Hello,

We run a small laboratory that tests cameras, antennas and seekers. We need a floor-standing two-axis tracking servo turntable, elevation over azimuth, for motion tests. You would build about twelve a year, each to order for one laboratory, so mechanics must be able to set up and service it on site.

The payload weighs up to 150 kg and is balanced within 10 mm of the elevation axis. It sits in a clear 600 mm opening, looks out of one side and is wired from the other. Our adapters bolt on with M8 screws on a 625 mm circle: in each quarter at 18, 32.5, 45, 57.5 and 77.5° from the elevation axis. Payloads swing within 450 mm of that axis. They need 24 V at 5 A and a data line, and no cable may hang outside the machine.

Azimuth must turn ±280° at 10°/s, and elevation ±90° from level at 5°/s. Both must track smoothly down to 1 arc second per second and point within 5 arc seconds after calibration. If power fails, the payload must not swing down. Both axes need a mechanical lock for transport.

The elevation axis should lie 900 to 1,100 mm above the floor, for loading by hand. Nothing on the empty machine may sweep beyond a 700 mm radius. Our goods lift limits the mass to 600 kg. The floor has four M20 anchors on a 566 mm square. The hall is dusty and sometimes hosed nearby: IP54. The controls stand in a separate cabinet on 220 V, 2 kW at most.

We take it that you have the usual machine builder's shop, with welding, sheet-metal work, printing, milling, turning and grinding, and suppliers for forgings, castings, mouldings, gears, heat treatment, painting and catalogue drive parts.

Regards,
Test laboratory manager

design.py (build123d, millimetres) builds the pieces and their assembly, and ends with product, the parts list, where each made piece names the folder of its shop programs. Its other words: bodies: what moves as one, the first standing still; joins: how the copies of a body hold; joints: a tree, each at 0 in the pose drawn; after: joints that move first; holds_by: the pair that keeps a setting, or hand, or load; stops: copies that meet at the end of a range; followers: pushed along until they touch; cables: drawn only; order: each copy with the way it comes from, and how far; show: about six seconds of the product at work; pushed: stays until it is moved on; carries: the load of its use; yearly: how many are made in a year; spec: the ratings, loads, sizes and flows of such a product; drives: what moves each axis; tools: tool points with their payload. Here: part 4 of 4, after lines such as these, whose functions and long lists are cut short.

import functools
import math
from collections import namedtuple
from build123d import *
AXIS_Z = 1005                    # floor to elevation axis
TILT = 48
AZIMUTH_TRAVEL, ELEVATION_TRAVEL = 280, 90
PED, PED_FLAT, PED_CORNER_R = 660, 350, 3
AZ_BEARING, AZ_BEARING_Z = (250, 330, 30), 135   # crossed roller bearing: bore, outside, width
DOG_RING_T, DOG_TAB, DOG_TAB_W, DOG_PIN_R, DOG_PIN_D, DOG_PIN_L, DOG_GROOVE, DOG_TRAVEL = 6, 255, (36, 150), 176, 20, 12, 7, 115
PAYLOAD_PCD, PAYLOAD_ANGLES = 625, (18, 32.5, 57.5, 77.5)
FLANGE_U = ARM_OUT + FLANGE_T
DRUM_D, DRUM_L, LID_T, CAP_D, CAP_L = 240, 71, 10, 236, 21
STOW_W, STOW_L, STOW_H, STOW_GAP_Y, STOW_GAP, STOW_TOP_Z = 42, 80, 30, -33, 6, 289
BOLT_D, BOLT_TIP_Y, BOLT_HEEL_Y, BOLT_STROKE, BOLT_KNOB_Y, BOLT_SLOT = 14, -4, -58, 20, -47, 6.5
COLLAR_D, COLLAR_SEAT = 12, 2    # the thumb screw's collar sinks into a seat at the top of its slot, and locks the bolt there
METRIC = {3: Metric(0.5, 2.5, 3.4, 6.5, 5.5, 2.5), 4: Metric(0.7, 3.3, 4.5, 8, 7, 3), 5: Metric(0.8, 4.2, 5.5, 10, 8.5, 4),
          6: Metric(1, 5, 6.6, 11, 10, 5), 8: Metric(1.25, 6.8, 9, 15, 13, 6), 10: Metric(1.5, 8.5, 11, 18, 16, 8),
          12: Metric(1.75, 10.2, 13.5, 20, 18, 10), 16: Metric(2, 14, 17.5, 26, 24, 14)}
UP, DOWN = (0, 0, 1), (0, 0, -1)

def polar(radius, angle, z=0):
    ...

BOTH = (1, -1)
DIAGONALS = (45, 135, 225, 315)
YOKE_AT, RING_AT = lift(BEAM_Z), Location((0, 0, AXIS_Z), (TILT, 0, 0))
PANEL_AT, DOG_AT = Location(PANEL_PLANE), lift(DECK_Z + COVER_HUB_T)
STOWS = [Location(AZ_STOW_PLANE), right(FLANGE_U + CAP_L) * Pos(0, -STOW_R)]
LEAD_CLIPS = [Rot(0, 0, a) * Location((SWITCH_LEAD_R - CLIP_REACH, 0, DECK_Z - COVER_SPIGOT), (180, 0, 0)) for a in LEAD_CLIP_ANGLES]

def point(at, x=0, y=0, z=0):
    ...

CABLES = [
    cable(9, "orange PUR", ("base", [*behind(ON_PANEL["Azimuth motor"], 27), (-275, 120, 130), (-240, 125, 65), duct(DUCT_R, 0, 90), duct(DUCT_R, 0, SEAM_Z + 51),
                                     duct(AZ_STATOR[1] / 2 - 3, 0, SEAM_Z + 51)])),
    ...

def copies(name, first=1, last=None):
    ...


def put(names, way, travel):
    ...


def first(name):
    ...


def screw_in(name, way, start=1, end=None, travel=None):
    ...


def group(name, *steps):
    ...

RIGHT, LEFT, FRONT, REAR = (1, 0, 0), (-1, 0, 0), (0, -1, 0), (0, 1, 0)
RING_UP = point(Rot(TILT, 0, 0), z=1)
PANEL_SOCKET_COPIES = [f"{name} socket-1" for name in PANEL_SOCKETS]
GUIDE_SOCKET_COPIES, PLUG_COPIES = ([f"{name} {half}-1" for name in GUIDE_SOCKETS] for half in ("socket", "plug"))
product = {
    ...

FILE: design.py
    "joints": [
        {"name": "azimuth", "type": "hinge", "on": "base", "moves": "yoke", "at": [0, 0, AZ_BEARING_Z + AZ_BEARING[2] / 2], "axis": UP, "range": [-AZIMUTH_TRAVEL, AZIMUTH_TRAVEL]},
        {"name": "elevation", "type": "hinge", "on": "yoke", "moves": "ring", "at": [0, 0, AXIS_Z], "axis": RIGHT, "range": [-ELEVATION_TRAVEL - TILT, ELEVATION_TRAVEL - TILT]},
        {"name": "stop dog", "type": "hinge", "on": "base", "moves": "dog", "at": point(DOG_AT), "axis": UP, "range": [-DOG_TRAVEL, DOG_TRAVEL]},
        {"name": "azimuth stow", "type": "slide", "on": "base", "moves": "azimuth bolt", "at": point(STOWS[0], z=STOW_H / 2), "axis": UP, "range": [0, BOLT_STROKE],
         "holds_by": ["Thumb screw-1", "Stow body-1"]},
        {"name": "elevation stow", "type": "slide", "on": "yoke", "moves": "elevation bolt", "at": point(STOWS[1], z=STOW_H / 2), "axis": UP, "range": [0, BOLT_STROKE],
         "after": {"elevation": -TILT}, "holds_by": ["Thumb screw-2", "Stow body-2"]},
        {"name": "azimuth lock", "type": "screw", "on": "azimuth bolt", "moves": "azimuth knob", "at": point(STOWS[0], 0, BOLT_KNOB_Y, STOW_H / 2), "axis": FRONT,
         "pitch": METRIC[6].pitch, "range": [0, 360 * COLLAR_SEAT / METRIC[6].pitch], "after": {"azimuth stow": BOLT_STROKE}},
        {"name": "elevation lock", "type": "screw", "on": "elevation bolt", "moves": "elevation knob", "at": point(STOWS[1], 0, BOLT_KNOB_Y, STOW_H / 2), "axis": REAR,
         "pitch": METRIC[6].pitch, "range": [0, 360 * COLLAR_SEAT / METRIC[6].pitch], "after": {"elevation": -TILT, "elevation stow": BOLT_STROKE}}],
    "followers": [{"joint": "stop dog", "between": ["Dog-1", "Bumper-1"], "pushed": True}],
    "stops": [*[{"joint": "stop dog", "at": s * DOG_TRAVEL, "between": ["Dog pin-1", "Cover ring-1"]} for s in BOTH],
              *[{"joint": joint, "at": at, "between": [f"Thumb screw-{k}", f"Stow body-{k}"]} for k, joint in ((1, "azimuth stow"), (2, "elevation stow")) for at in (0, BOLT_STROKE)]],
    "drives": [{"joint": "azimuth", "by": ["Azimuth stator-1", "Azimuth rotor-1"], "rated": 60, "peak": 120, "speed": 10},
               {"joint": "elevation", "by": ["Elevation stator-1", "Elevation rotor-1"], "rated": 25, "peak": 60, "speed": 5, "brake": True}],
    "tools": [{"on": "Payload ring-1", "at": point(RING_AT, z=10), "payload_kg": 150}],   # the payload passes through the ring and is balanced within 10 of the axis
    # Rails, all from the control cabinet (220 V AC, 2 kW), which is left out and also holds the fuses, both amplifiers, the main switch and the stop button:
    #   310 V drive bus, 12 A peak: azimuth amplifier, azimuth motor socket, 9 mm cable (4 x 1.5 mm2 with earth, thermistor pair), azimuth stator;
    #     6 A peak: elevation amplifier, elevation motor socket, 8 mm cable (4 x 1 mm2 with earth, thermistor pair) in the band, motor plug, elevation stator.
    #   24 V, 1.3 A: brake output of the elevation amplifier, elevation motor socket, 4 mm cable in the band, brake plug, brake.
    #   5 V, 0.3 A each: encoder inputs of the amplifiers, the two encoder sockets, 6 mm cables; that for elevation by the band and the encoder plug.
    #   24 V, 0.2 A: interlock socket, a 5 mm cable to each interlock board (the yoke's by the band and the board plug), a 3 mm lead from there to each switch.
    #     Each board returns both limits and one enable line. The stop button lies in series with the enables: the amplifiers stop both axes, then
    #     their torque is cut and the elevation brake closes.
    #     Both amplifiers are rated for safe speed monitoring, as the encoders are: above 15 degrees/s in azimuth or 8 in elevation, or if an encoder fails,
    #     the torque is cut and the elevation brake closes at once.
    #     An azimuth limit is two normally closed switches in parallel, and opens only while both are covered: the turn switch by the dog's pin, which tells
    #     the last turn from the one before, and the limit switch by the target screw on the yoke, from 281 degrees on. So it clears as soon as the yoke backs off.
    #   Payload lines, 24 V 5 A and data: payload socket on the pedestal, 8 mm cable in the band, lead plug, lead to the socket in the left trunnion.
    #   Earth: the stud in the connector plate, a 6 mm2 wire from it to the pedestal's pad, and another from there, in the band, to the yoke; each motor cable has its earth core too.
    "cables": CABLES,
    # The band is clamped in drum and tray and coiled on the bench. Both go in from below while the pedestal is on its stand, and the drum is screwed on through the spindle.
    "order": [
        group("encoder", {"put": ["Azimuth encoder body-1", "Azimuth encoder hub-1"]}, put("Azimuth flexure-1", UP, 10), screw_in("Azimuth encoder screw", UP)),
        group("cartridge", first("Spindle-1"), put(["Azimuth bearing outer-1", "Azimuth bearing inner-1"], DOWN, 40), put("Encoder shaft-1", DOWN, 20),
              screw_in("Inner clamp screw", DOWN), put("Bearing seat-1", DOWN, 130), put("Clamp ring-1", UP, 170), screw_in("Outer clamp screw", UP),
              put("@encoder", DOWN, 70), put("Azimuth encoder nut-1", DOWN, 30), screw_in("Azimuth flexure screw", DOWN)),
        group("wrap drum", first("Wrap drum-1"), put("Band keeper-1", DOWN, 10), screw_in("Keeper screw", DOWN)),
        group("floor", first("Bottom cover-1"), put("Wrap tray-1", UP, 20), screw_in("Tray screw", DOWN), put("Band strap-1", UP, 10), screw_in("Strap screw", UP)),
        group("pedestal", first("Lower pedestal-1"), put("@cartridge", UP, 170), screw_in("Seat screw", UP), put("Bottom gasket-1", DOWN, 20),
              put("@wrap drum", DOWN, 70), put("@floor", DOWN, 70), screw_in("Floor screw", DOWN), screw_in("Wrap screw", UP, travel=290)),
        first("@pedestal"), put("Grease pipe-1", RIGHT, 140),
        put("Frame dowel-1", UP, 25), put("Upper pedestal-1", UP, 150), screw_in("Pedestal screw", UP, travel=100),
        put("Azimuth stator-1", UP, 130), screw_in("Azimuth stator screw", UP, travel=100), put("Azimuth rotor-1", UP, 130), screw_in("Azimuth rotor screw", UP, travel=80),
        group("cover", first("Cover ring-1"), put("Azimuth seal-1", DOWN, 25), put(copies("Limit switch", 1, 2) + copies("Turn switch", 1, 2), DOWN, 25),
              put(copies("Lead clip", 1, len(LEAD_CLIPS)), DOWN, 15), screw_in("Lead clip screw", DOWN)),
        put("@cover", UP, 80), screw_in("Cover screw", UP),
        group("dog", first("Dog ring-1"), put("Dog pin-1", DOWN, 15), put(copies("Shear pin", 1, 2), UP, 15), put("Dog-1", UP, 20), screw_in("Dog screw", UP)), put("@dog", UP, 50),
        group("guide", first("Cable guide-1"), put(GUIDE_SOCKET_COPIES, UP, 25)), put("Shaft dowel-1", UP, 40), put("@guide", UP, 40), screw_in("Guide screw", UP),
        group("yoke", first("Yoke-1"), put(copies("Frame dowel", 2, 3) + copies("Shear pin", 3, 4), DOWN, 25), put("Output flange-1", DOWN, 30),
              screw_in("Flange screw", DOWN), screw_in("Target screw", DOWN),
              group("bumper", first("Bumper bracket-1"), put("Bumper-1", RIGHT, 25), screw_in("Bumper screw", RIGHT)), put("@bumper", DOWN, 30), screw_in("Bracket screw", DOWN),
              put("Stow lug-1", DOWN, 30), screw_in("Lug screw", DOWN)),
        put("@yoke", UP, 70), screw_in("Yoke screw", UP, travel=210), put("Earth washer-4", UP, 140), put("Earth lug-4", UP, 140), screw_in("Earth screw", UP, 3, 3, 150),
        put(["Upper buffer-1", "Lower buffer-1"], LEFT, 20), screw_in("Buffer screw", LEFT, 1, 4), put(["Upper buffer-2", "Lower buffer-2"], RIGHT, 20), screw_in("Buffer screw", RIGHT, 5, 8),
        put(copies("Long limit switch", 1, 2), LEFT, 60),
        group("ring", first("Payload ring-1"), put(["Striker-1", "Shaft dowel-2"], RIGHT, 20), screw_in("Striker screw", RIGHT, 1, 2),
              put(["Striker-2", "Shaft dowel-3"], LEFT, 20), screw_in("Striker screw", LEFT, 3, 4)),
        put("@ring", REAR, 450),
        put("Encoder trunnion-1", RIGHT, 190), screw_in("Trunnion screw", RIGHT, 1, 8, 190), put("Motor trunnion-1", LEFT, 200), screw_in("Trunnion screw", LEFT, 9, 16, 190),
        group("right housing", first("Bearing housing-1"), put("Felt ring-1", LEFT, 15)), put("@right housing", RIGHT, 215), screw_in("Housing screw", RIGHT, 1, 8),
        group("left housing", first("Bearing housing-2"), put("Felt ring-2", RIGHT, 15)), put("@left housing", LEFT, 200), screw_in("Housing screw", LEFT, 9, 16),
        put(["Locating bearing outer-1", "Locating bearing inner-1"], RIGHT, 195), put(["Inner spacer-1", "Outer spacer-1"], RIGHT, 175),
        put(["Locating bearing outer-2", "Locating bearing inner-2"], RIGHT, 165), put("Bearing nut-1", RIGHT, 135), put("Retaining ring-1", RIGHT, 135),
        screw_in("Retainer screw", RIGHT, travel=100),
        put(["Floating bearing outer-1", "Floating bearing inner-1"], LEFT, 180), put("Bearing nut-2", LEFT, 160),
        {"put": ["Brake key-1"], "path": [[round(9 * v, 3) for v in RING_UP], [-135, 0, 0]]},
        put(["Brake body-1", "Brake hub-1"], LEFT, 135), screw_in("Brake screw", LEFT, travel=100), put("Brake circlip-1", LEFT, 75),
        put("Drum-1", LEFT, 40), screw_in("Drum screw", LEFT, travel=90), put("Elevation stator-1", LEFT, 65), screw_in("Elevation stator screw", LEFT, travel=75),
        put("Elevation rotor-1", LEFT, 90), screw_in("Elevation rotor screw", LEFT, travel=55),
        put(copies("Loop spacer", 1, 3), LEFT, 35), put("Loop disc-1", LEFT, 30), screw_in("Loop screw", LEFT, travel=45),
        put("Payload socket-2", RIGHT, 110), put("Cable bush-1", LEFT, 65), put("Cable clip-1", LEFT, 25), screw_in("Clip screw", LEFT, travel=25),
        put("Lid-1", LEFT, 15), screw_in("Lid screw", LEFT),
        put(["Elevation encoder body-1", "Elevation encoder hub-1"], RIGHT, 115), put("Elevation encoder nut-1", RIGHT, 75), put(copies("Encoder pillar", 1, 4), RIGHT, 35),
        put("Elevation flexure-1", RIGHT, 50), screw_in("Elevation encoder screw", RIGHT), screw_in("Elevation flexure screw", RIGHT),
        group("cap", first("Cap-1"), put("Cap seal-1", LEFT, 25), put(["Stow switch-2", *copies("Shear pin", 5, 6)], RIGHT, 25)), put("@cap", RIGHT, 55), screw_in("Cap screw", RIGHT),
        group("elevation stow", first("Stow body-2"), put("Stow bolt-2", UP, 65), put("Thumb screw-2", FRONT, 30)), put("@elevation stow", RIGHT, 35), screw_in("Stow screw", RIGHT, 5, 8),
        put("Stow switch-1", LEFT, 25),
        group("azimuth stow", first("Stow body-1"), put("Stow bolt-1", UP, 65), put("Thumb screw-1", REAR, 30)), put("@azimuth stow", LEFT, 35), screw_in("Stow screw", LEFT, 1, 4),
        group("panel", first("Connector plate-1"), put(PANEL_SOCKET_COPIES, LEFT, 25), put("Earth washer-1", RIGHT, 15), put("Earth lug-1", RIGHT, 15), screw_in("Earth stud", RIGHT),
              put("Earth washer-5", LEFT, 15), put("Earth nut-1", LEFT, 15), put(copies("Board spacer", 1, 3), RIGHT, 15), put("Interlock board-1", RIGHT, 15), screw_in("Board screw", RIGHT, 1, 3)),

        put(copies("Earth washer", 2, 3), LEFT, 110), put(copies("Earth lug", 2, 3), LEFT, 110), screw_in("Earth screw", LEFT, 1, 2, 120),
        put("Connector gasket-1", LEFT, 20), put("@panel", LEFT, 30), screw_in("Panel screw", LEFT),
        put(PLUG_COPIES, UP, 140),
        group("cover 1", first("Arm cover-1"), put(copies("Board spacer", 4, 6), REAR, 15), put("Interlock board-2", REAR, 15), screw_in("Board screw", REAR, 4, 6)),
        put(copies("Arm gasket", 1, 2), FRONT, 15), put("@cover 1", FRONT, 30), put("Arm cover-2", FRONT, 20), screw_in("Arm cover screw", FRONT, 1, 8),
        put(copies("Arm gasket", 3, 4), REAR, 15), put(copies("Arm cover", 3, 4), REAR, 20), screw_in("Arm cover screw", REAR, 9, 16),
        put("Hatch gasket-1", UP, 15), put("Hatch-1", UP, 15), screw_in("Hatch screw", UP),
        *[put(f"Lifting plug-{k + 1}", polar(1, a), 25) for k, a in enumerate(DIAGONALS)], put("Nameplate-1", FRONT, 10)],
    "show": [{"move": {"azimuth": -60, "elevation": 35}, "seconds": 1.2},
             {"move": {"azimuth": 40, "elevation": -TILT}, "seconds": 1.8}, {"move": {"azimuth": 140, "elevation": -125}, "seconds": 1.8},
             {"move": {"azimuth": 0, "elevation": 0}, "seconds": 1.8}],
    "carries": [{"on": ["Payload ring-1"], "newtons": 1470}],
    "spec": {"grams": 490000,
             "size": [2 * FLANGE_U + DRUM_L + LID_T + CAP_L + STOW_H, PED, None], "mates": [["Payload ring-1", f"PCD {PAYLOAD_PCD}"]],
             "ip": 54,
             "volts": 220, "watts": 2000}}   # the supply of the cabinet: no mains enters the turntable itself
